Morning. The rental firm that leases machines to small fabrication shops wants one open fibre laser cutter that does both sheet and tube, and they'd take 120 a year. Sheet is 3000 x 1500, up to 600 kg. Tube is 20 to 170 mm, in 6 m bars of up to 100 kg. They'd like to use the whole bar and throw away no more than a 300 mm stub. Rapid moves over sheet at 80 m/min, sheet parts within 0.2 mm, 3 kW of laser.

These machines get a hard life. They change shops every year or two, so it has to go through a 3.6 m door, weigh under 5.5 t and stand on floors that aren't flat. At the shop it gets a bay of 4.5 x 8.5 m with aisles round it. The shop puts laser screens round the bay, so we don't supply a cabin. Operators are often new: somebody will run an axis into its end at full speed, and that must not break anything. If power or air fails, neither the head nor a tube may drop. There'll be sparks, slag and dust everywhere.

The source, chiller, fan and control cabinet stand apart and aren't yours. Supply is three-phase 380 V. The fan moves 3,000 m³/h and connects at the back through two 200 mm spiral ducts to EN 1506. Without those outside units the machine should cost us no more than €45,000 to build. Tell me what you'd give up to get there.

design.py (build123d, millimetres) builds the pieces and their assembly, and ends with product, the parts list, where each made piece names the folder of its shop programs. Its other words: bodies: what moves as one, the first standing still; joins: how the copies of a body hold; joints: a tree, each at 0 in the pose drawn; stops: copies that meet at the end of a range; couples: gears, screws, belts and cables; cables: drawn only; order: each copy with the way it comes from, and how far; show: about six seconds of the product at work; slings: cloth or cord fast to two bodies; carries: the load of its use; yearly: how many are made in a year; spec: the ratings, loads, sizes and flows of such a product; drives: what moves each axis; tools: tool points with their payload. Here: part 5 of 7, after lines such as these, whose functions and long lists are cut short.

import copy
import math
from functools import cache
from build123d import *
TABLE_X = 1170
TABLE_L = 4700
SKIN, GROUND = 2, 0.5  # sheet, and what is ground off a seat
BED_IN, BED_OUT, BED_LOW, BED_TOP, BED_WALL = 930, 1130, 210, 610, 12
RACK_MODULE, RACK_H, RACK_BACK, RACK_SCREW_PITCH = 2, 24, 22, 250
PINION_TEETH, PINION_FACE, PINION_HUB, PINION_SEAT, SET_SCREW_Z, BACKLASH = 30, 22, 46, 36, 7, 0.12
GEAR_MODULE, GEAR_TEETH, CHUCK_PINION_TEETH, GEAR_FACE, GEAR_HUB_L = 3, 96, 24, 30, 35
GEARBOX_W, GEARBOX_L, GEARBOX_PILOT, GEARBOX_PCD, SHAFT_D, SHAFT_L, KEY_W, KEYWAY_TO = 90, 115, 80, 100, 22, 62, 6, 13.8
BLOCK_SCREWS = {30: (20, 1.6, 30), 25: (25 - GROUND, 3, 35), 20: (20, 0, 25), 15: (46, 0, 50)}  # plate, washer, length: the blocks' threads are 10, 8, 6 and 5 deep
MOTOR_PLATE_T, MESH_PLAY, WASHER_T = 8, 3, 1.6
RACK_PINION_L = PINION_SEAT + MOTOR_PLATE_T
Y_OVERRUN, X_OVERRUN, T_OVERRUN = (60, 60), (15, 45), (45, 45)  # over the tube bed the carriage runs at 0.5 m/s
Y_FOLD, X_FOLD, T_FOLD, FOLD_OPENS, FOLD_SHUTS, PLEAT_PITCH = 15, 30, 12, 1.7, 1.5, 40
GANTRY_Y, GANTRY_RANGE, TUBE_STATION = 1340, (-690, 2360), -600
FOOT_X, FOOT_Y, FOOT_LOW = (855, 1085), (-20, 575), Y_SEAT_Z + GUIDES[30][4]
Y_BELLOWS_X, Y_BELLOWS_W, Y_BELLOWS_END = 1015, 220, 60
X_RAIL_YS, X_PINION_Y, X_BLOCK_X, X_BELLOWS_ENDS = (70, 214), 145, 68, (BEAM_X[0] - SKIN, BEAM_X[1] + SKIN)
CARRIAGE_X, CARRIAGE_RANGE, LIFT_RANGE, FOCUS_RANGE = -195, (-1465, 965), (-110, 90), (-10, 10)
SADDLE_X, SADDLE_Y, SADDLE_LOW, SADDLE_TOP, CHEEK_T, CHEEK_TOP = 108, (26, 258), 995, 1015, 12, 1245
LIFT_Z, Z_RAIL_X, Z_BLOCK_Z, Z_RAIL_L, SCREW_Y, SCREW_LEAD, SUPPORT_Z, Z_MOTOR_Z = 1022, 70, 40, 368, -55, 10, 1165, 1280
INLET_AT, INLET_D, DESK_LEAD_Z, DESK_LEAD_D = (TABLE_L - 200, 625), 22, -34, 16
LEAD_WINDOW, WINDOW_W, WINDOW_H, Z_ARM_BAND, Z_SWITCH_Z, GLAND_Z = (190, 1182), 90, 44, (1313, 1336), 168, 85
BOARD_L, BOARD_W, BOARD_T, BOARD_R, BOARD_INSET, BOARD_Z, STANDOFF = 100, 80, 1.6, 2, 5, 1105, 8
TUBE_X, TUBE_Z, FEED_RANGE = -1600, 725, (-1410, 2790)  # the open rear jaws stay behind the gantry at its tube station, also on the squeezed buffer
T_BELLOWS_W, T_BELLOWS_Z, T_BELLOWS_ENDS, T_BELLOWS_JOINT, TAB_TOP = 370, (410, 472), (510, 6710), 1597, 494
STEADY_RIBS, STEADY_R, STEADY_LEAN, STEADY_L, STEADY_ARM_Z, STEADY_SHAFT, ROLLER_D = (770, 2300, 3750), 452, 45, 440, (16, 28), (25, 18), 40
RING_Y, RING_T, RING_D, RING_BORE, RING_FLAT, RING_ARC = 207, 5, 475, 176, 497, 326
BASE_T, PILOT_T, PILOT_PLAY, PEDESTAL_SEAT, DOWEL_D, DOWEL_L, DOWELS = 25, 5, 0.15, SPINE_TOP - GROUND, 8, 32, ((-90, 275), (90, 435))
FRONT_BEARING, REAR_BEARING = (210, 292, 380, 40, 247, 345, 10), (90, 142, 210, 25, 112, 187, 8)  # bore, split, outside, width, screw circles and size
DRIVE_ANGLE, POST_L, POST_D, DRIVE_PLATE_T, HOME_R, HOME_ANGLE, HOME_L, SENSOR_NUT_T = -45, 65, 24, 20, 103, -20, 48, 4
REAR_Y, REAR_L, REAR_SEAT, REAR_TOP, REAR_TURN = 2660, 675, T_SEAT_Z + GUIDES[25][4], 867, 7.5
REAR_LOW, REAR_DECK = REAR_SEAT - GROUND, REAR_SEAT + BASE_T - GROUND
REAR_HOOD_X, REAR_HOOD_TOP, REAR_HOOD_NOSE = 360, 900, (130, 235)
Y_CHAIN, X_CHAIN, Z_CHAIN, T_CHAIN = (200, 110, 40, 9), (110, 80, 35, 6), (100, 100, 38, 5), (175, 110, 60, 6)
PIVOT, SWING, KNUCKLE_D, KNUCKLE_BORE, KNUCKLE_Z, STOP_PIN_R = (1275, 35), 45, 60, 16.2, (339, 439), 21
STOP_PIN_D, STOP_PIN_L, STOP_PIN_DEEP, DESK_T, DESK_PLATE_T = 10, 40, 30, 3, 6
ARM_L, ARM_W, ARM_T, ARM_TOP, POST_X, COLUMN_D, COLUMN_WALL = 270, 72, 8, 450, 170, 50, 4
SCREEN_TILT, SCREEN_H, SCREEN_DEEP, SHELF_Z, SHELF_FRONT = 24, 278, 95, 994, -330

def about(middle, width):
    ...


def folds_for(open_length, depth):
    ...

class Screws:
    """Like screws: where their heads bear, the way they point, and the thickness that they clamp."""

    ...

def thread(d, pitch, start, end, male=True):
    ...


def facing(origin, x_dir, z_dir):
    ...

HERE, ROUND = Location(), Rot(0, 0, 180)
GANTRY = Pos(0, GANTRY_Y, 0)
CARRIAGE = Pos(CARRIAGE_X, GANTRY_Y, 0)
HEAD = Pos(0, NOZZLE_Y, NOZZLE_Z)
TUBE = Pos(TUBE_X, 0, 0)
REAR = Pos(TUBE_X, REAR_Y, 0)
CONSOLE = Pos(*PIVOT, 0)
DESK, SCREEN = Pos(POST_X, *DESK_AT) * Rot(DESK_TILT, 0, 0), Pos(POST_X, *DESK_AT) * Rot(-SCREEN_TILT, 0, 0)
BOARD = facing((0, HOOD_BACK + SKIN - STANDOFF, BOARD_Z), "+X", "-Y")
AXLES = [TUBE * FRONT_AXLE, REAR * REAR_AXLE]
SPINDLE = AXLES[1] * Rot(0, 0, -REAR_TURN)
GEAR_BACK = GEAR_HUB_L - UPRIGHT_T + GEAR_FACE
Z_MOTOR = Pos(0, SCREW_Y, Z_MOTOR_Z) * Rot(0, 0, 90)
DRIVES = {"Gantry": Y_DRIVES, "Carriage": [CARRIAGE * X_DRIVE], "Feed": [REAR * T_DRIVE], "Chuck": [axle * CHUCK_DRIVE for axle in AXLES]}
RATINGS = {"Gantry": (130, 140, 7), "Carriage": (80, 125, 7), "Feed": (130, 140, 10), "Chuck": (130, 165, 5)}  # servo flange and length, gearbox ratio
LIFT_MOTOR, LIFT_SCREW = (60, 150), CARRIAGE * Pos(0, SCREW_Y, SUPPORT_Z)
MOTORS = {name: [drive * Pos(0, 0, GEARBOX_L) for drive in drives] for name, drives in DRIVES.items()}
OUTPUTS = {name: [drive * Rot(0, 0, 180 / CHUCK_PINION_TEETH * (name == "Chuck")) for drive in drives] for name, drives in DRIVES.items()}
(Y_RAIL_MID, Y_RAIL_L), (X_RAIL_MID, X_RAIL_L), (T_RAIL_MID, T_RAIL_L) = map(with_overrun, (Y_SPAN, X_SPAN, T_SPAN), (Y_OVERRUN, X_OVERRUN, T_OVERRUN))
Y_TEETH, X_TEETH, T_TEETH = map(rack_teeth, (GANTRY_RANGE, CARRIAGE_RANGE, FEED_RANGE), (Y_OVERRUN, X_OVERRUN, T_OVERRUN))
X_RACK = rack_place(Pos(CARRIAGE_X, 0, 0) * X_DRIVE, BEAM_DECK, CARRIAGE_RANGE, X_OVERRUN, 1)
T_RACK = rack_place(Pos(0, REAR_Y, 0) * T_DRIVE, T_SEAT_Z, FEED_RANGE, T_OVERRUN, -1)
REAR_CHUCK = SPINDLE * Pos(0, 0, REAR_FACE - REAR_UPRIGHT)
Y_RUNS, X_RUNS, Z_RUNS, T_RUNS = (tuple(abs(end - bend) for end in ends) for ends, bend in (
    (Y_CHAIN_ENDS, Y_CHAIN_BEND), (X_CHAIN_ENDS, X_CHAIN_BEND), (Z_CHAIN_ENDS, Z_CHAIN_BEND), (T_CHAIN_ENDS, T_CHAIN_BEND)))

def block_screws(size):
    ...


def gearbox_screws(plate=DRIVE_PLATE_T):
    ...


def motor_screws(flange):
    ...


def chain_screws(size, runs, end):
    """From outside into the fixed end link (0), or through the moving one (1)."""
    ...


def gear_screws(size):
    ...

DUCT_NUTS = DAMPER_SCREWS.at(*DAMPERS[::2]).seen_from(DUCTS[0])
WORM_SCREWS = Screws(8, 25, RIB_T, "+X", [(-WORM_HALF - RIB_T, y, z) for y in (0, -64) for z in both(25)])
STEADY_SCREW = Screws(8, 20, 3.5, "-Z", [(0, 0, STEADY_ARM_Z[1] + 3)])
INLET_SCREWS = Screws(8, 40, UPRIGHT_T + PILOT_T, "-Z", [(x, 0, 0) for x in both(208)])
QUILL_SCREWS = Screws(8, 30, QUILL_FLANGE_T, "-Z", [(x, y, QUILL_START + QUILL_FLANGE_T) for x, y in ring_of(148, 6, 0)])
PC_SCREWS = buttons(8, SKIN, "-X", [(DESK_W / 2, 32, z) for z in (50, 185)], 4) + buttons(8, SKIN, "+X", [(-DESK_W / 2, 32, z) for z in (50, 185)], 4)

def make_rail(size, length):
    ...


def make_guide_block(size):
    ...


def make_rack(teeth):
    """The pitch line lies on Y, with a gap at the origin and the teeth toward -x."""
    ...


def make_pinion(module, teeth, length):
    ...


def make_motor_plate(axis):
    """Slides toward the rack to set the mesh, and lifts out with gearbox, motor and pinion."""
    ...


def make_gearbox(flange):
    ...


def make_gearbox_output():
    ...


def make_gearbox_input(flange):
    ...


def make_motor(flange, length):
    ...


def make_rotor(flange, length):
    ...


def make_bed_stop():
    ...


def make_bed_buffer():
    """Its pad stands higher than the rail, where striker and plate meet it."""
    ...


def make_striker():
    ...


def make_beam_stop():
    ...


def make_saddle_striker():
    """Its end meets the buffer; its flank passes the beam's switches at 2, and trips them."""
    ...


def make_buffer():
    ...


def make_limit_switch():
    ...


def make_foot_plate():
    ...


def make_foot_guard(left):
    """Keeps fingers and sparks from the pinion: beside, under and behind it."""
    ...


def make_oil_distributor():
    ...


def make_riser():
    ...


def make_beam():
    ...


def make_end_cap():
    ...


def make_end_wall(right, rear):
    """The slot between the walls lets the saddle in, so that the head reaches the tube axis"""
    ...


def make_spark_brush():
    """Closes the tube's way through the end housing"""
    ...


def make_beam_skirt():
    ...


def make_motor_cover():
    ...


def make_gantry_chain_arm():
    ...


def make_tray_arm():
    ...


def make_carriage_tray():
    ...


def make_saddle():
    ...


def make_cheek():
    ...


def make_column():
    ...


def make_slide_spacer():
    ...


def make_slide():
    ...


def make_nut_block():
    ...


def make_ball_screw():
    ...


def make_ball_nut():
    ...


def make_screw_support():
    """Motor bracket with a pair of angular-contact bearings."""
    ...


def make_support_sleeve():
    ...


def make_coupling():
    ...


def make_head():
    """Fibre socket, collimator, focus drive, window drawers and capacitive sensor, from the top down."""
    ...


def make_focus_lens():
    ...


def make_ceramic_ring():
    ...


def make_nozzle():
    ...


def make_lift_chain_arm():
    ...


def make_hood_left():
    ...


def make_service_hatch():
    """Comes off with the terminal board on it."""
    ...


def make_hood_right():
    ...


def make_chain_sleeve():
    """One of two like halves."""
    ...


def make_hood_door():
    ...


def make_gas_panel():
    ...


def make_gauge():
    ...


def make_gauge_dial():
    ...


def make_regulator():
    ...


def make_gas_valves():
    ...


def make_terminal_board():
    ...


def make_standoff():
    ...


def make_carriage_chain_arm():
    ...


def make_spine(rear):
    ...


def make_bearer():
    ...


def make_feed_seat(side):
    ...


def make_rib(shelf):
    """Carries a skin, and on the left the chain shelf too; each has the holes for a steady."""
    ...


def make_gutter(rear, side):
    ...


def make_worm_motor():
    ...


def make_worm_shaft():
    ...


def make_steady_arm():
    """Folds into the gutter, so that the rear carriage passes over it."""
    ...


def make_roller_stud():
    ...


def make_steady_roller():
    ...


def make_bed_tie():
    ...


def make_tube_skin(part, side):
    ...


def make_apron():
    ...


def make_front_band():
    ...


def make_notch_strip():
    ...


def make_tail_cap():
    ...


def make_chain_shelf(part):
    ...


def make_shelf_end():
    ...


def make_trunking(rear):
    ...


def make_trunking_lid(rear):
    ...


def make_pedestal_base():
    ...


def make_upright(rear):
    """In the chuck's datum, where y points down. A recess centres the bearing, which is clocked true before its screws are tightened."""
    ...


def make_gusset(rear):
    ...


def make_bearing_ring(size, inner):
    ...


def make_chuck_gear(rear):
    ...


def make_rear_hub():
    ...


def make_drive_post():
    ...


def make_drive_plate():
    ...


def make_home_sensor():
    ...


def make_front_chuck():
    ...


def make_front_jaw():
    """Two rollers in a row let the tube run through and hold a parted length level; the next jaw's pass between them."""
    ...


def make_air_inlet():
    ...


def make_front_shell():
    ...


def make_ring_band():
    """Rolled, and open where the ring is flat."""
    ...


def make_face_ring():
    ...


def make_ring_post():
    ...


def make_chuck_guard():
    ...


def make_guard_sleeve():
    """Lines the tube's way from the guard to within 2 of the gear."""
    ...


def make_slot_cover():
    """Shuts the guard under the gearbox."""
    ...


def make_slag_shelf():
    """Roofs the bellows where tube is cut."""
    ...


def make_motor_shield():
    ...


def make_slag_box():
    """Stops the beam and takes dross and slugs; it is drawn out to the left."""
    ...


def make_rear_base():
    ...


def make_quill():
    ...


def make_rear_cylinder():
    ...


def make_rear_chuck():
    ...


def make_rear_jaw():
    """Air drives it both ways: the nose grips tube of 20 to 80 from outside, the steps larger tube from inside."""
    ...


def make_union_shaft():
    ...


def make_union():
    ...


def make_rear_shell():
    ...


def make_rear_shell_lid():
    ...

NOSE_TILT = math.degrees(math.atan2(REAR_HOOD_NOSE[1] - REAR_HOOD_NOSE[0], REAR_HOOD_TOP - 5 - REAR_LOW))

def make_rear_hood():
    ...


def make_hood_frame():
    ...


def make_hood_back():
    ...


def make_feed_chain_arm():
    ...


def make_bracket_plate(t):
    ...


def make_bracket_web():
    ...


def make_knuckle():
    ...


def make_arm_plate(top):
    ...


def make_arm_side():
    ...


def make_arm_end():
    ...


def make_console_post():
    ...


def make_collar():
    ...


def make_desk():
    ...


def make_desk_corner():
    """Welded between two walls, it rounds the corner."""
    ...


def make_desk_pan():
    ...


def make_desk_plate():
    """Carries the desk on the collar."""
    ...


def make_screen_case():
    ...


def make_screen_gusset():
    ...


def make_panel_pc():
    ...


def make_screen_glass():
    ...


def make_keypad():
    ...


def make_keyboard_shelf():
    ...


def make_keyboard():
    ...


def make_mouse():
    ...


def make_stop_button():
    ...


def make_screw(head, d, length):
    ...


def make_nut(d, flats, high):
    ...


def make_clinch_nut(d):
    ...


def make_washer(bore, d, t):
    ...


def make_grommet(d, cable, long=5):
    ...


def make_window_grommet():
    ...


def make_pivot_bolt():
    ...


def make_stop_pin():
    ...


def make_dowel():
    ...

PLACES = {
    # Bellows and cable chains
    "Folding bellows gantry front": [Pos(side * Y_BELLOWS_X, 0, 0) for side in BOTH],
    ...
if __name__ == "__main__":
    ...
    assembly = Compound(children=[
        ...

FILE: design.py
        *[at * make_screw(*PLACES["Gantry block screw"].size) for at in PLACES["Gantry block screw"]],  # Gantry block screw
        *[at * make_screw(*PLACES["Gantry rack screw"].size) for at in PLACES["Gantry rack screw"]],  # Gantry rack screw
        *[at * make_rail(20, X_RAIL_L) for at in PLACES["Carriage rail"]],  # Carriage rail
        *[at * make_guide_block(20) for at in PLACES["Carriage block"]],  # Carriage block
        GANTRY * X_RACK * make_rack(X_TEETH),  # Carriage rack-1
        *[at * make_screw(*PLACES["Carriage rail screw"].size) for at in PLACES["Carriage rail screw"]],  # Carriage rail screw
        *[at * make_screw(*PLACES["Carriage block screw"].size) for at in PLACES["Carriage block screw"]],  # Carriage block screw
        *[at * make_screw(*PLACES["Carriage rack screw"].size) for at in PLACES["Carriage rack screw"]],  # Carriage rack screw
        *[at * make_rail(15, Z_RAIL_L) for at in PLACES["Lift rail"]],  # Lift rail
        *[at * make_guide_block(15) for at in PLACES["Lift block"]],  # Lift block
        *[at * make_screw(*PLACES["Lift rail screw"].size) for at in PLACES["Lift rail screw"]],  # Lift rail screw
        *[at * make_screw(*PLACES["Lift block screw"].size) for at in PLACES["Lift block screw"]],  # Lift block screw
        *[at * make_rail(25, T_RAIL_L) for at in PLACES["Feed rail"]],  # Feed rail
        *[at * make_guide_block(25) for at in PLACES["Feed block"]],  # Feed block
        TUBE * T_RACK * make_rack(T_TEETH),  # Feed rack-1
        *[at * make_screw(*PLACES["Feed rail screw"].size) for at in PLACES["Feed rail screw"]],  # Feed rail screw
        *[at * make_washer(6.4, 17, BLOCK_SCREWS[25][1]) for at in PLACES["Feed block washer"]],  # Feed block washer
        *[at * make_screw(*PLACES["Feed block screw"].size) for at in PLACES["Feed block screw"]],  # Feed block screw
        *[at * make_screw(*PLACES["Feed rack screw"].size) for at in PLACES["Feed rack screw"]],  # Feed rack screw
        *[at * make_bed_stop() for at in PLACES["Bed stop"]],  # Bed stop
        *[at * make_bed_buffer() for at in PLACES["Bed buffer"]],  # Bed buffer
        *[at * make_screw(*PLACES["Buffer screw"].size) for at in PLACES["Buffer screw"]],  # Buffer screw
        *[at * make_striker() for at in PLACES["Striker"]],  # Striker
        *[at * make_screw(*PLACES["Striker screw"].size) for at in PLACES["Striker screw"]],  # Striker screw
        *[at * make_screw(*PLACES["Bed stop screw"].size) for at in PLACES["Bed stop screw"]],  # Bed stop screw
        *[at * make_limit_switch() for at in PLACES["Bed limit switch"]],  # Bed limit switch
        *[at * make_screw(*PLACES["Bed switch screw"].size) for at in PLACES["Bed switch screw"]],  # Bed switch screw
        *[at * make_beam_stop() for at in PLACES["Beam stop"]],  # Beam stop
        *[at * make_buffer() for at in PLACES["Beam buffer"]],  # Beam buffer
        *[at * make_screw(*PLACES["Beam stop screw"].size) for at in PLACES["Beam stop screw"]],  # Beam stop screw
        *[at * make_limit_switch() for at in PLACES["Beam limit switch"]],  # Beam limit switch
        *[at * make_saddle_striker() for at in PLACES["Saddle striker"]],  # Saddle striker
        *[at * make_screw(*PLACES["Saddle striker screw"].size) for at in PLACES["Saddle striker screw"]],  # Saddle striker screw
        *[at * make_screw(*PLACES["Beam switch screw"].size) for at in PLACES["Beam switch screw"]],  # Beam switch screw
        *[at * make_limit_switch() for at in PLACES["Lift limit switch"]],  # Lift limit switch
        *[at * make_screw(*PLACES["Lift switch screw"].size) for at in PLACES["Lift switch screw"]],  # Lift switch screw
        *[at * make_motor_plate("Gantry") for at in PLACES["Motor plate"]],  # Motor plate
        DRIVES["Carriage"][0] * make_motor_plate("Carriage"),  # Carriage motor plate-1
        *[at * make_washer(8.4, 16, WASHER_T) for at in PLACES["Mesh washer"]],  # Mesh washer
        *[at * make_screw(*PLACES["Mesh screw"].size) for at in PLACES["Mesh screw"]],  # Mesh screw
        *[at * make_pinion(RACK_MODULE, PINION_TEETH, RACK_PINION_L) for at in PLACES["Rack pinion"]],  # Rack pinion
        *[at * make_pinion(GEAR_MODULE, CHUCK_PINION_TEETH, PINION_SEAT) for at in PLACES["Chuck pinion"]],  # Chuck pinion
        *[at * make_screw(*PLACES["Pinion set screw"].size) for at in PLACES["Pinion set screw"]],  # Pinion set screw
        *[at * make_gearbox(RATINGS["Gantry"][0]) for at in PLACES["Gantry gearbox"]],  # Gantry gearbox
        *[at * make_gearbox_output() for at in PLACES["Gantry gearbox output"]],  # Gantry gearbox output
        *[at * make_gearbox_input(RATINGS["Gantry"][0]) for at in PLACES["Gantry gearbox input"]],  # Gantry gearbox input
        *[at * make_motor(*RATINGS["Gantry"][:2]) for at in PLACES["Gantry motor"]],  # Gantry motor
        *[at * make_rotor(*RATINGS["Gantry"][:2]) for at in PLACES["Gantry rotor"]],  # Gantry rotor
        *[at * make_screw(*PLACES["Gantry gearbox screw"].size) for at in PLACES["Gantry gearbox screw"]],  # Gantry gearbox screw
        *[at * make_screw(*PLACES["Gantry motor screw"].size) for at in PLACES["Gantry motor screw"]],  # Gantry motor screw
        DRIVES["Carriage"][0] * make_gearbox(RATINGS["Carriage"][0]),  # Carriage gearbox-1
        OUTPUTS["Carriage"][0] * make_gearbox_output(),  # Carriage gearbox output-1
        DRIVES["Carriage"][0] * make_gearbox_input(RATINGS["Carriage"][0]),  # Carriage gearbox input-1
        MOTORS["Carriage"][0] * make_motor(*RATINGS["Carriage"][:2]),  # Carriage motor-1
        MOTORS["Carriage"][0] * make_rotor(*RATINGS["Carriage"][:2]),  # Carriage rotor-1
        *[at * make_screw(*PLACES["Carriage gearbox screw"].size) for at in PLACES["Carriage gearbox screw"]],  # Carriage gearbox screw
        *[at * make_screw(*PLACES["Carriage motor screw"].size) for at in PLACES["Carriage motor screw"]],  # Carriage motor screw
        DRIVES["Feed"][0] * make_gearbox(RATINGS["Feed"][0]),  # Feed gearbox-1
        OUTPUTS["Feed"][0] * make_gearbox_output(),  # Feed gearbox output-1
        DRIVES["Feed"][0] * make_gearbox_input(RATINGS["Feed"][0]),  # Feed gearbox input-1
        MOTORS["Feed"][0] * make_motor(*RATINGS["Feed"][:2]),  # Feed motor-1
        MOTORS["Feed"][0] * make_rotor(*RATINGS["Feed"][:2]),  # Feed rotor-1
        *[at * make_screw(*PLACES["Feed gearbox screw"].size) for at in PLACES["Feed gearbox screw"]],  # Feed gearbox screw
        *[at * make_screw(*PLACES["Feed motor screw"].size) for at in PLACES["Feed motor screw"]],  # Feed motor screw
        *[at * make_gearbox(RATINGS["Chuck"][0]) for at in PLACES["Chuck gearbox"]],  # Chuck gearbox
        *[at * make_gearbox_output() for at in PLACES["Chuck gearbox output"]],  # Chuck gearbox output
        *[at * make_gearbox_input(RATINGS["Chuck"][0]) for at in PLACES["Chuck gearbox input"]],  # Chuck gearbox input
        *[at * make_motor(*RATINGS["Chuck"][:2]) for at in PLACES["Chuck motor"]],  # Chuck motor
        *[at * make_rotor(*RATINGS["Chuck"][:2]) for at in PLACES["Chuck rotor"]],  # Chuck rotor
        *[at * make_screw(*PLACES["Chuck gearbox screw"].size) for at in PLACES["Chuck gearbox screw"]],  # Chuck gearbox screw
        *[at * make_screw(*PLACES["Chuck motor screw"].size) for at in PLACES["Chuck motor screw"]],  # Chuck motor screw
        *[at * make_foot_plate() for at in PLACES["Foot plate"]],  # Foot plate
        GANTRY * make_foot_guard(False),  # Right foot guard-1
        GANTRY * make_foot_guard(True),  # Left foot guard-1
        *[at * make_screw(*PLACES["Foot guard screw"].size) for at in PLACES["Foot guard screw"]],  # Foot guard screw
        *[at * make_oil_distributor() for at in PLACES["Oil distributor"]],  # Oil distributor
        *[at * make_screw(*PLACES["Distributor screw"].size) for at in PLACES["Distributor screw"]],  # Distributor screw
        *[at * make_riser() for at in PLACES["Riser"]],  # Riser
        GANTRY * make_beam(),  # Beam-1
        *[at * make_screw(*PLACES["Riser screw"].size) for at in PLACES["Riser screw"]],  # Riser screw
        *[at * make_end_cap() for at in PLACES["End cap"]],  # End cap
        GANTRY * make_end_wall(False, False),  # Left front end wall-1
        GANTRY * make_end_wall(False, True),  # Left rear end wall-1
        GANTRY * make_end_wall(True, False),  # Right front end wall-1
        GANTRY * make_end_wall(True, True),  # Right rear end wall-1
        *[at * make_screw(*PLACES["End housing screw"].size) for at in PLACES["End housing screw"]],  # End housing screw
        GANTRY * make_spark_brush(),  # Spark brush-1
        *[at * make_screw(*PLACES["Brush screw"].size) for at in PLACES["Brush screw"]],  # Brush screw
        GANTRY * make_beam_skirt(),  # Beam skirt-1
        *[at * make_screw(*PLACES["Skirt screw"].size) for at in PLACES["Skirt screw"]],  # Skirt screw
        *[at * make_motor_cover() for at in PLACES["Motor cover"]],  # Motor cover
        *[at * make_screw(*PLACES["Motor cover screw"].size) for at in PLACES["Motor cover screw"]],  # Motor cover screw
        GANTRY * make_gantry_chain_arm(),  # Gantry chain arm-1
        *[at * make_screw(*PLACES["Gantry arm screw"].size) for at in PLACES["Gantry arm screw"]],  # Gantry arm screw
        *[at * make_screw(*PLACES["Gantry chain screw"].size) for at in PLACES["Gantry chain screw"]],  # Gantry chain screw
        *[at * make_nut(5, 8, 4.7) for at in PLACES["Gantry chain nut"]],  # Gantry chain nut
        *[at * make_screw(*PLACES["Gantry bellows screw"].size) for at in PLACES["Gantry bellows screw"]],  # Gantry bellows screw
        *[at * make_tray_arm() for at in PLACES["Tray arm"]],  # Tray arm
        *[at * make_screw(*PLACES["Tray arm screw"].size) for at in PLACES["Tray arm screw"]],  # Tray arm screw
        GANTRY * make_carriage_tray(),  # Carriage chain tray-1
        *[at * make_screw(*PLACES["Carriage bellows anchor screw"].size) for at in PLACES["Carriage bellows anchor screw"]],  # Carriage bellows anchor screw
        *[at * make_screw(*PLACES["Carriage chain anchor screw"].size) for at in PLACES["Carriage chain anchor screw"]],  # Carriage chain anchor screw
        CARRIAGE * make_saddle(),  # Saddle-1
        *[at * make_cheek() for at in PLACES["Cheek"]],  # Cheek
        *[at * make_screw(*PLACES["Cheek screw"].size) for at in PLACES["Cheek screw"]],  # Cheek screw
        CARRIAGE * make_column(),  # Column-1
        *[at * make_screw(*PLACES["Column screw"].size) for at in PLACES["Column screw"]],  # Column screw
        CARRIAGE * make_service_hatch(),  # Service hatch-1
        *[at * make_screw(*PLACES["Hatch screw"].size) for at in PLACES["Hatch screw"]],  # Hatch screw
        CARRIAGE * BOARD * make_terminal_board(),  # Terminal board-1
        *[at * make_standoff() for at in PLACES["Standoff"]],  # Standoff
        *[at * make_screw(*PLACES["Board screw"].size) for at in PLACES["Board screw"]],  # Board screw
        CARRIAGE * make_gas_valves(),  # Gas valves-1
        *[at * make_screw(*PLACES["Valve screw"].size) for at in PLACES["Valve screw"]],  # Valve screw
        LIFT_SCREW * make_screw_support(),  # Screw support-1
        *[at * make_screw(*PLACES["Support screw"].size) for at in PLACES["Support screw"]],  # Support screw
        LIFT_SCREW * make_support_sleeve(),  # Support sleeve-1
        LIFT_SCREW * make_ball_screw(),  # Ball screw-1
        LIFT_SCREW * make_coupling(),  # Coupling-1
        CARRIAGE * Z_MOTOR * make_motor(*LIFT_MOTOR),  # Lift motor-1
        CARRIAGE * Pos(Z_MOTOR.position) * make_rotor(*LIFT_MOTOR),  # Lift rotor-1
        *[at * make_screw(*PLACES["Lift motor screw"].size) for at in PLACES["Lift motor screw"]],  # Lift motor screw
        CARRIAGE * make_hood_left(),  # Left hood wall-1
        CARRIAGE * make_hood_right(),  # Right hood wall-1
        *[at * make_chain_sleeve() for at in PLACES["Chain sleeve"]],  # Chain sleeve
        *[at * make_screw(*PLACES["Hood screw"].size) for at in PLACES["Hood screw"]],  # Hood screw
        CARRIAGE * make_hood_door(),  # Hood door-1
        *[at * make_screw(*PLACES["Door screw"].size) for at in PLACES["Door screw"]],  # Door screw
        CARRIAGE * make_gas_panel(),  # Gas panel-1
        *[at * make_screw(*PLACES["Gas panel screw"].size) for at in PLACES["Gas panel screw"]],  # Gas panel screw
        *[at * make_gauge() for at in PLACES["Gauge"]],  # Gauge
        *[at * make_gauge_dial() for at in PLACES["Gauge dial"]],  # Gauge dial
        *[at * make_regulator() for at in PLACES["Regulator"]],  # Regulator
        *[at * make_nut(16, 24, 8) for at in PLACES["Panel nut"]],  # Panel nut
        CARRIAGE * make_carriage_chain_arm(),  # Carriage chain arm-1
        *[at * make_screw(*PLACES["Carriage arm screw"].size) for at in PLACES["Carriage arm screw"]],  # Carriage arm screw
        *[at * make_screw(*PLACES["Carriage chain screw"].size) for at in PLACES["Carriage chain screw"]],  # Carriage chain screw
        *[at * make_nut(5, 8, 4.7) for at in PLACES["Carriage chain nut"]],  # Carriage chain nut
        *[at * make_screw(*PLACES["Carriage bellows screw"].size) for at in PLACES["Carriage bellows screw"]],  # Carriage bellows screw
        *[at * make_screw(*PLACES["Lift chain anchor screw"].size) for at in PLACES["Lift chain anchor screw"]],  # Lift chain anchor screw
        *[at * make_slide_spacer() for at in PLACES["Slide spacer"]],  # Slide spacer
        CARRIAGE * make_slide(),  # Slide-1
        CARRIAGE * make_nut_block(),  # Nut block-1
        *[at * make_screw(*PLACES["Nut block screw"].size) for at in PLACES["Nut block screw"]],  # Nut block screw
        CARRIAGE * Pos(0, SCREW_Y, LIFT_Z) * make_ball_nut(),  # Ball nut-1
        *[at * make_screw(*PLACES["Ball nut screw"].size) for at in PLACES["Ball nut screw"]],  # Ball nut screw
        CARRIAGE * HEAD * make_head(),  # Cutting head-1
        CARRIAGE * HEAD * make_focus_lens(),  # Focus lens-1
        CARRIAGE * HEAD * make_ceramic_ring(),  # Ceramic ring-1
        CARRIAGE * HEAD * make_nozzle(),  # Nozzle-1
        *[at * make_screw(*PLACES["Head screw"].size) for at in PLACES["Head screw"]],  # Head screw
        CARRIAGE * make_lift_chain_arm(),  # Lift chain arm-1
        *[at * make_screw(*PLACES["Lift arm screw"].size) for at in PLACES["Lift arm screw"]],  # Lift arm screw
        *[at * make_screw(*PLACES["Lift chain screw"].size) for at in PLACES["Lift chain screw"]],  # Lift chain screw
        *[at * make_nut(5, 8, 4.7) for at in PLACES["Lift chain nut"]],  # Lift chain nut
        TUBE * make_spine(False),  # Front spine-1
        TUBE * make_spine(True),  # Rear spine-1
        *[at * make_bearer() for at in PLACES["Bearer"]],  # Bearer
        TUBE * make_feed_seat(1),  # Right feed seat-1
        TUBE * make_feed_seat(-1),  # Left feed seat-1
        *[at * make_rib(False) for at in PLACES["Right rib"]],  # Right rib
        *[at * make_rib(True) for at in PLACES["Left rib"]],  # Left rib
        TUBE * make_gutter(False, 1),  # Right front gutter-1
        TUBE * make_gutter(False, -1),  # Left front gutter-1
        TUBE * make_gutter(True, 1),  # Right rear gutter-1
        TUBE * make_gutter(True, -1),  # Left rear gutter-1
        *[at * make_worm_motor() for at in PLACES["Steady gear motor"]],  # Steady gear motor
        *[at * make_worm_shaft() for at in PLACES["Steady shaft"]],  # Steady shaft
        *[at * make_screw(*PLACES["Steady motor screw"].size) for at in PLACES["Steady motor screw"]],  # Steady motor screw
        *[at * make_steady_arm() for at in PLACES["Steady arm"]],  # Steady arm
        *[at * make_washer(9, 28, 3) for at in PLACES["Steady washer"]],  # Steady washer
        *[at * make_screw(*PLACES["Steady arm screw"].size) for at in PLACES["Steady arm screw"]],  # Steady arm screw
        *[at * make_roller_stud() for at in PLACES["Roller stud"]],  # Roller stud
        *[at * make_steady_roller() for at in PLACES["Steady roller"]],  # Steady roller
        *[at * make_bed_tie() for at in PLACES["Bed tie"]],  # Bed tie
        *[at * make_screw(*PLACES["Tie screw"].size) for at in PLACES["Tie screw"]],  # Tie screw
        *[at * make_screw(*PLACES["Tongue screw"].size) for at in PLACES["Tongue screw"]],  # Tongue screw
        TUBE * make_tube_skin(0, 1),  # Right front tube skin-1
        TUBE * make_tube_skin(1, 1),  # Right middle tube skin-1
        TUBE * make_tube_skin(2, 1),  # Right rear tube skin-1
        TUBE * make_tube_skin(0, -1),  # Left front tube skin-1
        TUBE * make_tube_skin(1, -1),  # Left middle tube skin-1
        TUBE * make_tube_skin(2, -1),  # Left rear tube skin-1
        *[at * make_screw(*PLACES["Tube skin screw"].size) for at in PLACES["Tube skin screw"]],  # Tube skin screw
        TUBE * make_apron(),  # Apron-1
        *[at * make_screw(*PLACES["Apron screw"].size) for at in PLACES["Apron screw"]],  # Apron screw
        TUBE * make_front_band(),  # Front band-1
        *[at * make_screw(*PLACES["Band screw"].size) for at in PLACES["Band screw"]],  # Band screw
        TUBE * make_notch_strip(),  # Notch strip-1
        *[at * make_screw(*PLACES["Strip screw"].size) for at in PLACES["Strip screw"]],  # Strip screw
        TUBE * make_tail_cap(),  # Tail cap-1
        *[at * make_screw(*PLACES["Tail screw"].size) for at in PLACES["Tail screw"]],  # Tail screw
        TUBE * make_chain_shelf(0),  # Front chain shelf-1
        TUBE * make_chain_shelf(1),  # Middle chain shelf-1
        TUBE * make_chain_shelf(2),  # Rear chain shelf-1
        *[at * make_shelf_end() for at in PLACES["Shelf end"]],  # Shelf end
        *[at * make_screw(*PLACES["Shelf screw"].size) for at in PLACES["Shelf screw"]],  # Shelf screw
        TUBE * make_trunking(False),  # Front trunking-1
        TUBE * make_trunking(True),  # Rear trunking-1
        *[at * make_screw(*PLACES["Trunking screw"].size) for at in PLACES["Trunking screw"]],  # Trunking screw
        TUBE * make_trunking_lid(False),  # Front trunking lid-1
        TUBE * make_trunking_lid(True),  # Rear trunking lid-1
        *[at * make_screw(*PLACES["Lid screw"].size) for at in PLACES["Lid screw"]],  # Lid screw
        *[at * make_screw(*PLACES["Feed bellows anchor screw"].size) for at in PLACES["Feed bellows anchor screw"]],  # Feed bellows anchor screw
        *[at * make_screw(*PLACES["Feed chain anchor screw"].size) for at in PLACES["Feed chain anchor screw"]],  # Feed chain anchor screw
        TUBE * make_pedestal_base(),  # Pedestal base-1
        AXLES[0] * make_upright(False),  # Front upright-1
        *[at * make_gusset(False) for at in PLACES["Front gusset"]],  # Front gusset
        *[at * make_screw(*PLACES["Pedestal screw"].size) for at in PLACES["Pedestal screw"]],  # Pedestal screw
        *[at * make_dowel() for at in PLACES["Pedestal dowel"]],  # Pedestal dowel
        AXLES[0] * make_bearing_ring(FRONT_BEARING, False),  # Front outer ring-1
        AXLES[0] * make_bearing_ring(FRONT_BEARING, True),  # Front inner ring-1
        *[at * make_screw(*PLACES["Front bearing screw"].size) for at in PLACES["Front bearing screw"]],  # Front bearing screw
        AXLES[0] * make_chuck_gear(False),  # Front gear-1
        *[at * make_screw(*PLACES["Front gear screw"].size) for at in PLACES["Front gear screw"]],  # Front gear screw
        AXLES[0] * make_front_chuck(),  # Front chuck-1
        *[at * make_front_jaw() for at in PLACES["Front jaw"]],  # Front jaw
        AXLES[0] * make_air_inlet(),  # Air inlet-1
        *[at * make_screw(*PLACES["Inlet screw"].size) for at in PLACES["Inlet screw"]],  # Inlet screw
        *[at * make_drive_post() for at in PLACES["Drive post"]],  # Drive post
        *[at * make_drive_plate() for at in PLACES["Drive plate"]],  # Drive plate
        *[at * make_screw(*PLACES["Post screw"].size) for at in PLACES["Post screw"]],  # Post screw
        *[at * make_home_sensor() for at in PLACES["Home sensor"]],  # Home sensor
        *[at * make_nut(12, 17, SENSOR_NUT_T) for at in PLACES["Sensor nut"]],  # Sensor nut
        TUBE * make_front_shell(),  # Front shell-1
        *[at * make_screw(*PLACES["Front shell screw"].size) for at in PLACES["Front shell screw"]],  # Front shell screw
        TUBE * Pos(0, 0, TUBE_Z) * Rot(0, 270 - RING_ARC / 2, 0) * make_ring_band(),  # Ring band-1
        TUBE * make_face_ring(),  # Face ring-1
        *[at * make_ring_post() for at in PLACES["Ring post"]],  # Ring post
        *[at * make_screw(*PLACES["Ring screw"].size) for at in PLACES["Ring screw"]],  # Ring screw
        TUBE * make_chuck_guard(),  # Chuck guard-1
        *[at * make_screw(*PLACES["Guard screw"].size) for at in PLACES["Guard screw"]],  # Guard screw
        TUBE * Pos(0, 0, TUBE_Z) * make_guard_sleeve(),  # Guard sleeve-1
        TUBE * make_slot_cover(),  # Slot cover-1
        *[at * make_screw(*PLACES["Slot cover screw"].size) for at in PLACES["Slot cover screw"]],  # Slot cover screw

        TUBE * make_slag_shelf(),  # Slag shelf-1
        TUBE * make_motor_shield(),  # Motor shield-1
        *[at * make_screw(*PLACES["Slag shelf screw"].size) for at in PLACES["Slag shelf screw"]],  # Slag shelf screw
        TUBE * make_slag_box(),  # Slag box-1
        *[at * make_stop_button() for at in PLACES["Stop button"]],  # Stop button
        *[at * make_nut(22, 27, 5) for at in PLACES["Button nut"]],  # Button nut
        REAR * make_rear_base(),  # Rear base-1
        AXLES[1] * make_upright(True),  # Rear upright-1
        *[at * make_gusset(True) for at in PLACES["Rear gusset"]],  # Rear gusset
        AXLES[1] * make_bearing_ring(REAR_BEARING, False),  # Rear outer ring-1
        SPINDLE * make_bearing_ring(REAR_BEARING, True),  # Rear inner ring-1
        *[at * make_screw(*PLACES["Rear bearing screw"].size) for at in PLACES["Rear bearing screw"]],  # Rear bearing screw
        SPINDLE * make_rear_hub(),  # Rear hub-1
        SPINDLE * make_chuck_gear(True),  # Rear gear-1
        *[at * make_screw(*PLACES["Rear gear screw"].size) for at in PLACES["Rear gear screw"]],  # Rear gear screw
        SPINDLE * make_quill(),  # Quill-1
        *[at * make_screw(*PLACES["Quill screw"].size) for at in PLACES["Quill screw"]],  # Quill screw
        SPINDLE * make_rear_cylinder(),  # Rear chuck barrel-1
        REAR_CHUCK * make_rear_chuck(),  # Rear chuck-1
        *[at * make_rear_jaw() for at in PLACES["Rear jaw"]],  # Rear jaw
        SPINDLE * make_union_shaft(),  # Union shaft-1
        AXLES[1] * make_union(),  # Rotary union-1
        *[at * make_screw(*PLACES["Union screw"].size) for at in PLACES["Union screw"]],  # Union screw
        REAR * make_rear_shell(),  # Rear shell-1
        REAR * make_rear_shell_lid(),  # Rear shell lid-1
        *[at * make_screw(*PLACES["Rear shell screw"].size) for at in PLACES["Rear shell screw"]],  # Rear shell screw
        REAR * make_rear_hood(),  # Rear hood-1
        REAR * Pos(0, REAR_HOOD_NOSE[0], REAR_LOW) * Rot(-NOSE_TILT, 0, 0) * make_hood_frame(),  # Hood frame-1
        REAR * make_hood_back(),  # Hood back-1
        *[at * make_screw(*PLACES["Rear hood screw"].size) for at in PLACES["Rear hood screw"]],  # Rear hood screw
        REAR * make_feed_chain_arm(),  # Feed chain arm-1
        *[at * make_screw(*PLACES["Feed arm screw"].size) for at in PLACES["Feed arm screw"]],  # Feed arm screw
        *[at * make_screw(*PLACES["Feed chain screw"].size) for at in PLACES["Feed chain screw"]],  # Feed chain screw
        *[at * make_nut(5, 8, 4.7) for at in PLACES["Feed chain nut"]],  # Feed chain nut
        *[at * make_screw(*PLACES["Feed bellows screw"].size) for at in PLACES["Feed bellows screw"]],  # Feed bellows screw
        Pos(BED_OUT, PIVOT[1], 0) * make_bracket_plate(TABLE_X - SKIN - BED_OUT),  # Bracket spacer-1
        Pos(TABLE_X, PIVOT[1], 0) * make_bracket_plate(10),  # Bracket plate-1
        CONSOLE * make_bracket_web(),  # Bracket web-1
        CONSOLE * make_knuckle(),  # Knuckle-1
        CONSOLE * Pos(STOP_PIN_R, 0, KNUCKLE_Z[1] - STOP_PIN_DEEP) * make_stop_pin(),  # Stop pin-1
        *[at * make_screw(*PLACES["Bracket screw"].size) for at in PLACES["Bracket screw"]],  # Bracket screw
        *[at * make_washer(17, 30, 3) for at in PLACES["Friction washer"]],  # Friction washer
        CONSOLE * Pos(0, 0, ARM_TOP) * make_pivot_bolt(),  # Pivot bolt-1
        CONSOLE * Pos(0, 0, KNUCKLE_Z[0] - 3 - ARM_T) * Rot(180, 0, 0) * make_nut(16, 24, 19.6),  # Pivot nut-1
        CONSOLE * make_arm_plate(True),  # Arm top plate-1
        CONSOLE * make_arm_plate(False),  # Arm lug-1
        *[at * make_arm_side() for at in PLACES["Arm side"]],  # Arm side
        CONSOLE * make_arm_end(),  # Arm end-1
        CONSOLE * Pos(POST_X, 0, 0) * make_console_post(),  # Console post-1
        CONSOLE * Pos(POST_X, 0, 0) * make_collar(),  # Collar-1
        *[at * make_screw(*PLACES["Collar screw"].size) for at in PLACES["Collar screw"]],  # Collar screw
        CONSOLE * DESK * make_desk_pan(),  # Desk pan-1
        CONSOLE * DESK * make_desk_plate(),  # Desk plate-1
        CONSOLE * DESK * make_desk(),  # Desk-1
        *[at * make_desk_corner() for at in PLACES["Desk corner"]],  # Desk corner
        CONSOLE * SCREEN * make_screen_case(),  # Screen case-1
        *[at * make_screen_gusset() for at in PLACES["Screen gusset"]],  # Screen gusset
        CONSOLE * SCREEN * make_panel_pc(),  # Panel PC-1
        CONSOLE * SCREEN * make_screen_glass(),  # Screen glass-1
        *[at * make_screw(*PLACES["PC screw"].size) for at in PLACES["PC screw"]],  # PC screw
        CONSOLE * DESK * make_keypad(),  # Keypad-1
        *[at * make_screw(*PLACES["Keypad screw"].size) for at in PLACES["Keypad screw"]],  # Keypad screw
        CONSOLE * make_keyboard_shelf(),  # Keyboard shelf-1
        *[at * make_screw(*PLACES["Keyboard shelf screw"].size) for at in PLACES["Keyboard shelf screw"]],  # Keyboard shelf screw
        CONSOLE * Pos(POST_X - 45, SHELF_FRONT + 54, SHELF_Z + 3) * make_keyboard(),  # Keyboard-1
        CONSOLE * Pos(POST_X, 0, ARM_TOP - 30) * Rot(180, 0, 0) * make_grommet(COLUMN_D - 2 * COLUMN_WALL, 8, 12),  # Post grommet-1
        CONSOLE * DESK * facing((0, 0, DESK_LEAD_Z), "+X", "+Y") * make_grommet(DESK_LEAD_D, 8),  # Desk grommet-1
        facing((TABLE_X, *INLET_AT), "+Y", "+X") * make_grommet(INLET_D, 4),  # Inlet grommet-1
        CARRIAGE * make_window_grommet(),  # Window grommet-1
        *[at * make_clinch_nut(4) for at in PLACES["Small clinch nut"]],  # Small clinch nut
        *[at * make_clinch_nut(5) for at in PLACES["Clinch nut"]],  # Clinch nut
        CONSOLE * Pos(POST_X + 145, SHELF_FRONT + 58, SHELF_Z + 3) * make_mouse(),  # Mouse-1
    ])


# ---------------------------------------------------------------- product
WHITE, LIGHT, GREY, DARK, BLACK = (f"{colour} paint" for colour in ("#f3f4f6", "#b4b5b8", "#6e6f71", "#3a3a3c", "#19191b"))
STEEL, SHEET, ALLOY, C45 = "mild steel S235", "steel DC01", "aluminium 6061-T6", "steel C45"


def made(material, finish, *names):
    return {name: {"folder": name.lower().replace(" ", "_"), "material": material, "finish": finish} for name in names}


def bought(what, material, finish, grams, *names, threads=()):
    return {name: {"bought": what, "material": material, "finish": finish, **({"grams": grams} if grams else {}), **({"threads": list(threads)} if threads else {})} for name in names}


def copies(*names):
    """All copies of each piece named; a name that ends in its number stands for itself."""
    return [one for name in names for one in ([name] if name[-1].isdigit() else [f"{name}-{k + 1}" for k, _ in enumerate(PLACES.get(name, [HERE]))])]


def pick(name, *numbers):
    return [f"{name}-{k}" for k in numbers]


def within(name, test):
    return [one for one, at in zip(copies(name), PLACES[name]) if test(at.position)]


def guide(axis, size, length):
    what = f"profile rail guide size {size}, {length:g} long, with its carriages"
    return bought(what, "steel", "steel", None, f"{axis} rail") | bought(what, "steel", "steel", {30: 880, 25: 510, 20: 300, 15: 180}[size], f"{axis} block", threads=block_screws(size).threads(1))


def geared_servo(axis, watts, grams):
    flange, _, ratio = RATINGS[axis]
    gearbox, motor = f"planetary gearbox size 90, {ratio}:1, for a {flange} flange", f"AC servo motor {watts} W, {flange} flange, 23 bit absolute encoder"
    tapped = gearbox_screws().threads() + motor_screws(flange).at(Pos(0, 0, GEARBOX_L)).threads()
    return (bought(gearbox, "aluminium", "aluminium", 2300, f"{axis} gearbox", threads=tapped) | bought(gearbox, "steel", "steel", 900, f"{axis} gearbox output")
            | bought(gearbox, "steel", "steel", 400, f"{axis} gearbox input") | bought(motor, "aluminium", BLACK, 0.7 * grams, f"{axis} motor") | bought(motor, "steel", "steel", 0.3 * grams, f"{axis} rotor"))


def chain(axis, size, runs, grams):
    tapped = [thread(5, 0.8, *[(spot * Pos(0, 0, -depth)).position for depth in (SKIN, SKIN + 6)], False) for spot in chain_screws(size, runs, 0)]
    return bought(f"cable chain {size[1]} x {size[2]}, radius {size[0]}, with end links", "PA6", "black plastic", grams, f"Energy chain of {axis}", threads=tapped)


def bellows(axis, names, fixed, moving, travel, overrun, depth):
    """Each is ordered with the folds that its longest reach takes."""
    reaches = [round(max(abs(face + end - anchor) for end in (travel[0] - overrun[0], travel[1] + overrun[1]))) for anchor, face in zip(fixed, moving)]
    what = lambda reach, folds: f"concertina way cover with end frames, {folds} folds {depth} deep, {folds * FOLD_SHUTS + 2 * SKIN:.0f} to {reach} long"
    return {f"Folding bellows {axis} {name}": {"bought": what(reach, folds_for(reach, depth)), "material": "PA6", "finish": "black plastic"} for name, reach in zip(names, reaches)}


def stud(d, pitch, start, end):
    return [thread(d, pitch, (0, 0, start), (0, 0, end))]


def bore(d, pitch, start, end):
    return [thread(d, pitch, (0, 0, start), (0, 0, end), False)]


HEAD_UNIT, DAMPER_UNIT = "fibre laser cutting head 3 kW with focus servo 24 V, RS-485", "saddle damper 300 x 100 for a 200 duct, with bus actuator 24 V 2 N m"
FRONT_UNIT = "through chuck 170 with four twin-roller jaws, double-acting air cylinders, pilot check valves and two-passage rotary inlet"
REAR_UNIT = "four-jaw chuck 175 with double-acting air cylinder and pilot check valves"
STEADY_UNIT, ROLLER_UNIT = "self-locking worm gear motor size 50, 60:1, with 48 V 3 N m closed-loop stepper and driver", "stud track roller 40, M10"
SCREW_UNIT, SUPPORT_UNIT, LIFT_UNIT = "ball screw 16 x 10 with flanged nut and end stop washer", "fixed bearing unit 12 with motor bracket and lock nut", "AC servo motor 400 W, 60 flange, 23 bit absolute encoder, power-off brake"
UNION_UNIT, GAUGE_UNIT, PC_UNIT = "two-passage rotary union for air, M20, with torque arm", "panel gauge 50, 0 to 25 bar", "panel PC 17 inch, 24 V 60 W"
TUBE_SKINS = [f"{side} {part} tube skin" for side in ("Right", "Left") for part in ("front", "middle", "rear")]
GUTTERS = [f"{side} {part} gutter" for part in ("front", "rear") for side in ("Right", "Left")]
END_WALLS = [f"{side} {face} end wall" for side in ("Left", "Right") for face in ("front", "rear")]
LOWER_SKINS, UPPER_SKINS = [f"Lower {kind} skin" for kind in ("corner", "middle", "vent")], [f"Upper {kind} skin" for kind in ("corner", "middle", "inlet", "front")]
CLINCH_NAMES = {"Small clinch nut": 4, "Clinch nut": 5}
SHELVES = [f"{part} chain shelf" for part in ("Front", "Middle", "Rear")]
SLINGS = {"Folding bellows gantry front": ("frame", "gantry"), "Folding bellows gantry rear": ("frame", "gantry"), "Folding bellows carriage left": ("gantry", "carriage"),
          "Folding bellows carriage right": ("gantry", "carriage"), "Folding bellows feed front": ("frame", "feed"), "Folding bellows feed rear": ("frame", "feed"),
          "Energy chain of gantry": ("frame", "gantry"), "Energy chain of carriage": ("gantry", "carriage"), "Energy chain of lift": ("carriage", "lift"), "Energy chain of feed": ("frame", "feed")}

PIECES = {
    **made(STEEL, DARK, "Right side member", "Left side member", "Cross member", "End member", "Leg", "Sole plate", "Right gantry seat", "Left gantry seat", "Skin carrier", "Drawer runner",
           "Front spine", "Rear spine", "Bearer", "Right feed seat", "Left feed seat", "Right rib", "Left rib", "Bed tie", "Frame rail", "Frame end", "Slat ledge", "Comb", "Hopper ridge", "Front ridge", *GUTTERS,
           "Zone floor", "Tray bracket", "Duct shield", "Slag shelf", "Motor shield",
           "Pedestal base", "Front upright", "Front gusset", "Rear base", "Rear upright", "Rear gusset", "Gantry chain arm", "Tray arm", "Carriage chain arm", "Lift chain arm", "Collar", "Desk plate"),
    **made(STEEL, "dark steel", "Slat", "Slag box"),
    **made(STEEL, GREY, "Guard sleeve"),
    **made(STEEL, BLACK, "Gas panel", "Feed chain arm"),
    **made(STEEL, WHITE, "Face ring", "Bracket spacer", "Bracket plate", "Bracket web", "Knuckle", "Arm top plate", "Arm lug", "Arm side", "Arm end", "Console post"),
    **made(STEEL, LIGHT, "Screen gusset", "Desk corner", "Keyboard shelf"),
    **made(STEEL, "blackened steel", "Bed stop", "Beam stop", "Striker", "Saddle striker", "Motor plate", "Carriage motor plate", "Steady arm", "Ring post"),
    **made(SHEET, WHITE, "Front panel", "Panel rail", "End cap", *END_WALLS, "Beam skirt", "Motor cover", "Hood door", *TUBE_SKINS, "Front band", "Tail cap", "Rear hood", "Hood frame", "Hood back"),
    **made(SHEET, "#626365 paint", *LOWER_SKINS, *UPPER_SKINS),
    **made(SHEET, LIGHT, *SHELVES, "Shelf end", "Desk", "Screen case"),
    **made(SHEET, GREY, "Front surround", "Rear surround", "Left hood wall", "Right hood wall", "Service hatch", "Chain sleeve", "Front trunking lid", "Rear trunking lid", "Chuck guard", "Slot cover"),
    **made(SHEET, DARK, "Apron", "Notch strip", "Front shell", "Ring band", "Scrap drawer", "Carriage chain tray", "Front deck", "Rear deck", "Right foot guard", "Left foot guard"),
    **made(SHEET, BLACK, "Front plinth", "Rear plinth", "Side plinth", "Front gantry tray", "Rear gantry tray", "Front trunking", "Rear trunking", "Rear shell", "Rear shell lid", "Desk pan"),
    **made("aluminium 6063-T6", "aluminium", "Beam"),
    **made(ALLOY, "aluminium", "Riser", "Slide spacer", "Slide", "Nut block", "Drive post", "Drive plate"),
    **made(ALLOY, "black anodised aluminium", "Foot plate", "Saddle", "Cheek", "Column"),
    **made(C45, "blackened steel", "Rack pinion", "Chuck pinion", "Front gear", "Rear gear", "Rear hub", "Quill"),
    **made("FR4", "green", "Terminal board"),
    **{name: {"bought": "{} M{}x{}".format(*screws.size)} for name, screws in PLACES.items() if isinstance(screws, Screws)},
    **{name: {"bought": what} for name, what in (("Foot lock nut", "ISO4032 M20"), ("Panel nut", "ISO4035 M16x1.5"), ("Pivot bolt", "ISO4017 M16x150"), ("Pivot nut", "ISO7040 M16"), ("Friction washer", "NYLON M16"), ("Gantry block washer", "ISO7089 M8"), ("Mesh washer", "ISO7089 M8"),
                                                 ("Pedestal dowel", f"ISO2338 {DOWEL_D}x{DOWEL_L}"), ("Standoff", f"STANDOFF M3x{STANDOFF}"))},
    **{name: {"bought": f"CLINCH M{d}"} for name, d in CLINCH_NAMES.items()},
    **bought("thick washer DIN 7349, 6.4 x 17 x 3", "steel", "zinc steel", None, "Feed block washer"), **bought("slotted spring pin ISO 8752, 10 x 40", "spring steel", "blackened steel", None, "Stop pin"),
    **bought("ring terminal M5, 6 mm2", "copper", "tin", None, "Earth lug"), **bought("oil distributor with two metering valves", "brass", "brass", None, "Oil distributor"),
    **{f"{axis} chain nut": {"bought": "ISO4032 M5"} for axis in ("Gantry", "Carriage", "Lift", "Feed")},
    **bellows("gantry", ("front", "rear"), (Y_BELLOWS_END, TABLE_L - Y_BELLOWS_END), [GANTRY_Y + y for y in FOOT_Y], GANTRY_RANGE, Y_OVERRUN, Y_FOLD),
    **bellows("carriage", ("left", "right"), X_BELLOWS_ENDS, about(CARRIAGE_X, 2 * SADDLE_X), CARRIAGE_RANGE, X_OVERRUN, X_FOLD),
    **bellows("feed", ("front", "rear"), T_BELLOWS_ENDS, (REAR_Y, REAR_Y + REAR_L), FEED_RANGE, T_OVERRUN, T_FOLD),
    **chain("gantry", Y_CHAIN, Y_RUNS, 2900), **chain("carriage", X_CHAIN, X_RUNS, 1500), **chain("lift", Z_CHAIN, Z_RUNS, 1100), **chain("feed", T_CHAIN, T_RUNS, 7000),
    **guide("Gantry", 30, Y_RAIL_L), **guide("Carriage", 20, X_RAIL_L), **guide("Lift", 15, Z_RAIL_L), **guide("Feed", 25, T_RAIL_L),
    **bought("rack module 2, 24 x 24, hardened and ground", "steel", "steel", None, "Gantry rack", "Carriage rack", "Feed rack"),
    **geared_servo("Gantry", 850, 5600), **geared_servo("Carriage", 750, 2400), **geared_servo("Feed", 850, 5600), **geared_servo("Chuck", 1300, 7200),
    **bought(LIFT_UNIT, "aluminium", BLACK, 1300, "Lift motor"), **bought(LIFT_UNIT, "steel", "steel", 500, "Lift rotor"),
    **bought(SCREW_UNIT, "steel", "steel", None, "Ball screw", "Ball nut"),
    **bought(SUPPORT_UNIT, "aluminium", "black anodised aluminium", 700, "Screw support", threads=motor_screws(LIFT_MOTOR[0]).at(Pos(0, 0, Z_MOTOR_Z - SUPPORT_Z)).threads()),
    **bought(SUPPORT_UNIT, "steel", "steel", None, "Support sleeve"),
    **bought("disc coupling 30, bores 10 with flat and 14 with keyway", "aluminium", "aluminium", 60, "Coupling"),
    **bought(HEAD_UNIT, "aluminium", "black anodised aluminium", 4700, "Cutting head"), **bought(HEAD_UNIT, "glass", "clear", 200, "Focus lens"),
    **bought(HEAD_UNIT, "ceramic", "white plastic", 25, "Ceramic ring"), **bought(HEAD_UNIT, "copper", "copper", 30, "Nozzle"),
    **bought("crossed roller bearing 210 x 380 x 40 with mounting holes", "steel", "steel", None, "Front outer ring", "Front inner ring"),
    **bought("crossed roller bearing 90 x 210 x 25 with mounting holes", "steel", "steel", None, "Rear outer ring", "Rear inner ring"),
    **bought(FRONT_UNIT, "steel", "blackened steel", 48000, "Front chuck", threads=gear_screws(FRONT_BEARING).threads()), **bought(FRONT_UNIT, "steel", "blackened steel", None, "Front jaw"),
    **bought(FRONT_UNIT, "aluminium", "aluminium", None, "Air inlet", threads=INLET_SCREWS.threads()),
    **bought(REAR_UNIT, "steel", "blackened steel", 12000, "Rear chuck barrel", threads=QUILL_SCREWS.threads()), **bought(REAR_UNIT, "steel", "steel", None, "Rear chuck"), **bought(REAR_UNIT, "steel", "blackened steel", None, "Rear jaw"),
    **bought(UNION_UNIT, "steel", "steel", None, "Union shaft", threads=stud(20, 2.5, GEAR_BACK, GEAR_BACK - 15)), **bought(UNION_UNIT, "aluminium", "aluminium", None, "Rotary union"),
    **bought("inductive sensor M12 x 1, 24 V", "brass", "nickel", 30, "Home sensor", threads=stud(12, 1, 0, HOME_L - 6)),
    **bought("thin lock nut M12 x 1, 17 across flats", "brass", "nickel", None, "Sensor nut", threads=bore(12, 1, 0, SENSOR_NUT_T)),
    **bought("inductive limit switch 18 x 18 x 36, 24 V, range 5, normally closed", "PBT", "#e8a020 plastic", 30, "Bed limit switch", "Beam limit switch", "Lift limit switch"),
    **bought("cellular polyurethane buffer 112 x 25 x 40, 224 J, on a steel plate", "rubber", "black rubber", 290, "Bed buffer"),
    **bought("cellular polyurethane buffer 26 x 40, 41 J, with M6 stud", "rubber", "black rubber", 20, "Beam buffer", threads=stud(6, 1, 0, -10)),
    **bought(STEADY_UNIT, "aluminium", GREY, 4000, "Steady gear motor", threads=WORM_SCREWS.threads()), **bought(STEADY_UNIT, "steel", "steel", 1500, "Steady shaft", threads=STEADY_SCREW.threads()),
    **bought(ROLLER_UNIT, "steel", "steel", None, "Roller stud", threads=stud(10, 1.5, *STEADY_ARM_Z)), **bought(ROLLER_UNIT, "steel", "steel", None, "Steady roller"),
    **bought("large washer ISO 7094, 9 x 28 x 3", "steel", "zinc steel", None, "Steady washer"),
    **bought(DAMPER_UNIT, "steel", "zinc steel", 1200, "Damper"), **bought(DAMPER_UNIT, "steel", "zinc steel", None, "Damper blade"),
    **bought("levelling foot 160, M20", "steel", BLACK, 4200, "Levelling foot", threads=stud(20, 2.5, 62, 150)),
    **bought("spiral duct 200 with flange and inlets", "steel", "zinc steel", None, "Fume duct", threads=DUCT_NUTS.threads()),
    **bought("terminal box with two heavy-duty hybrid sockets and two split glands", "aluminium", GREY, 1400, "Connector box"),
    **bought("central lubrication pump 2 l, 24 V", "ABS", "grey plastic", 3000, "Oil pump"),
    **bought("strip brush with angle holder", "PA6", "white plastic", None, "Spark brush"),
    **bought("manifold with two gas solenoid valves, 24 V 6 W, and a check valve behind each, 30 bar, cleaned for oxygen", "aluminium", "aluminium", 600, "Gas valves"),
    **bought(GAUGE_UNIT, "steel", "blackened steel", 90, "Gauge", threads=stud(16, 1.5, 0, -26)), **bought(GAUGE_UNIT, "glass", "white plastic", 5, "Gauge dial"),
    **bought("panel gas regulator, M16 x 1.5", "brass", "#2048a8 plastic", 150, "Regulator", threads=stud(16, 1.5, 0, -34)),
    **bought("emergency stop button 22, two contacts", "PA6", "#c8201c plastic", 60, "Stop button", threads=stud(22, 1.5, 0, -32)),
    **{name: bought(f"push-in cable grommet {d}", "rubber", "black rubber", None, name)[name] for name, d in (("Post grommet", 42), ("Desk grommet", DESK_LEAD_D), ("Inlet grommet", INLET_D), ("Damper grommet", INLET_D), ("Window grommet", f"{WINDOW_W} x {WINDOW_H}"))},
    **bought("ring nut M22 x 1.5", "PA6", "black plastic", None, "Button nut", threads=bore(22, 1.5, 0, 5)),
    **bought(PC_UNIT, "aluminium", BLACK, 4500, "Panel PC", threads=PC_SCREWS.threads()), **bought(PC_UNIT, "glass", "#101012 plastic", 200, "Screen glass"),
    **bought("machine keypad, USB", "ABS", "#c4c5c8 plastic", 600, "Keypad"), **bought("wireless keyboard", "ABS", "black plastic", 350, "Keyboard"), **bought("wireless mouse", "ABS", "black plastic", 80, "Mouse"),
}

# Each geared drive: the joint that it moves, the body that carries it, its copy, and its pinion
GEARED = {"right gantry": ("gantry", "gantry", "Gantry", 1, "Rack pinion-1"), "left gantry": ("gantry", "gantry", "Gantry", 2, "Rack pinion-2"),
          "carriage": ("carriage", "carriage", "Carriage", 1, "Rack pinion-3"), "feed": ("feed", "feed", "Feed", 1, "Rack pinion-4"),
          "front chuck": ("front rotation", "frame", "Chuck", 1, "Chuck pinion-1"), "rear chuck": ("rear rotation", "feed", "Chuck", 2, "Chuck pinion-2")}
MESHES = {"right gantry": ("Gantry rack-1", -1), "left gantry": ("Gantry rack-2", 1), "carriage": ("Carriage rack-1", -1), "feed": ("Feed rack-1", 1), "front chuck": ("Front gear-1", -1), "rear chuck": ("Rear gear-1", -1)}


def drive_case(axis, k):
    four = range(4 * k - 3, 4 * k + 1)
    return pick(f"{axis} gearbox", k) + pick(f"{axis} motor", k) + pick(f"{axis} gearbox screw", *four) + pick(f"{axis} motor screw", *four)


MOTOR_PLATE_OF = {"right gantry": "Motor plate-1", "left gantry": "Motor plate-2", "carriage": "Carriage motor plate-1", "feed": "Motor plate-3"}


def mesh_set(name, piece):
    start = 4 * list(MOTOR_PLATE_OF).index(name) + 1
    return pick(piece, *range(start, start + 4))


def motor_mounts(*names):
    return [one for name in names for one in (MOTOR_PLATE_OF[name], *mesh_set(name, "Mesh washer"), *mesh_set(name, "Mesh screw"))]


def strikers(k):
    """The two under a foot plate or the rear carriage, and their four screws."""
    return pick("Striker", 2 * k - 1, 2 * k) + pick("Striker screw", *range(4 * k - 3, 4 * k + 1))


BODIES = {
    "frame": ["Right side member-1"],
    "gantry": copies("Folding bellows gantry front", "Folding bellows gantry rear", "Energy chain of carriage", "Gantry block", "Gantry block washer", "Gantry block screw", "Right foot guard", "Left foot guard", "Foot guard screw", "Oil distributor", "Distributor screw", "Carriage rail", "Carriage rail screw", "Carriage rack", "Carriage rack screw",
                     "Beam stop", "Beam buffer", "Beam stop screw", "Beam limit switch", "Beam switch screw", "Foot plate", "Riser", "Beam", "Riser screw", "End cap", *END_WALLS, "End housing screw", "Spark brush", "Brush screw",
                     "Beam skirt", "Skirt screw", "Motor cover", "Motor cover screw", "Gantry chain arm", "Gantry arm screw", "Gantry chain screw", "Gantry chain nut", "Gantry bellows screw", "Tray arm", "Tray arm screw", "Carriage chain tray",
                     "Carriage bellows anchor screw", "Carriage chain anchor screw", *drive_case("Gantry", 1), *drive_case("Gantry", 2), *motor_mounts("right gantry", "left gantry"), *strikers(1), *strikers(2)),
    "carriage": copies("Folding bellows carriage left", "Folding bellows carriage right", "Energy chain of lift", "Carriage block", "Carriage block screw", "Lift rail", "Lift rail screw", "Lift limit switch", "Lift switch screw", "Saddle", "Cheek", "Cheek screw", "Column", "Column screw",
                       "Service hatch", "Hatch screw", "Terminal board", "Standoff", "Board screw", "Gas valves", "Valve screw", "Screw support", "Support screw", "Lift motor", "Lift motor screw", "Left hood wall", "Right hood wall", "Chain sleeve", "Hood screw",
                       "Hood door", "Door screw", "Window grommet", "Gas panel", "Gas panel screw", "Gauge", "Gauge dial", "Regulator", "Panel nut", "Carriage chain arm", "Carriage arm screw", "Carriage chain screw", "Carriage chain nut", "Carriage bellows screw",
                       "Lift chain anchor screw", "Saddle striker", "Saddle striker screw", *drive_case("Carriage", 1), *motor_mounts("carriage")),
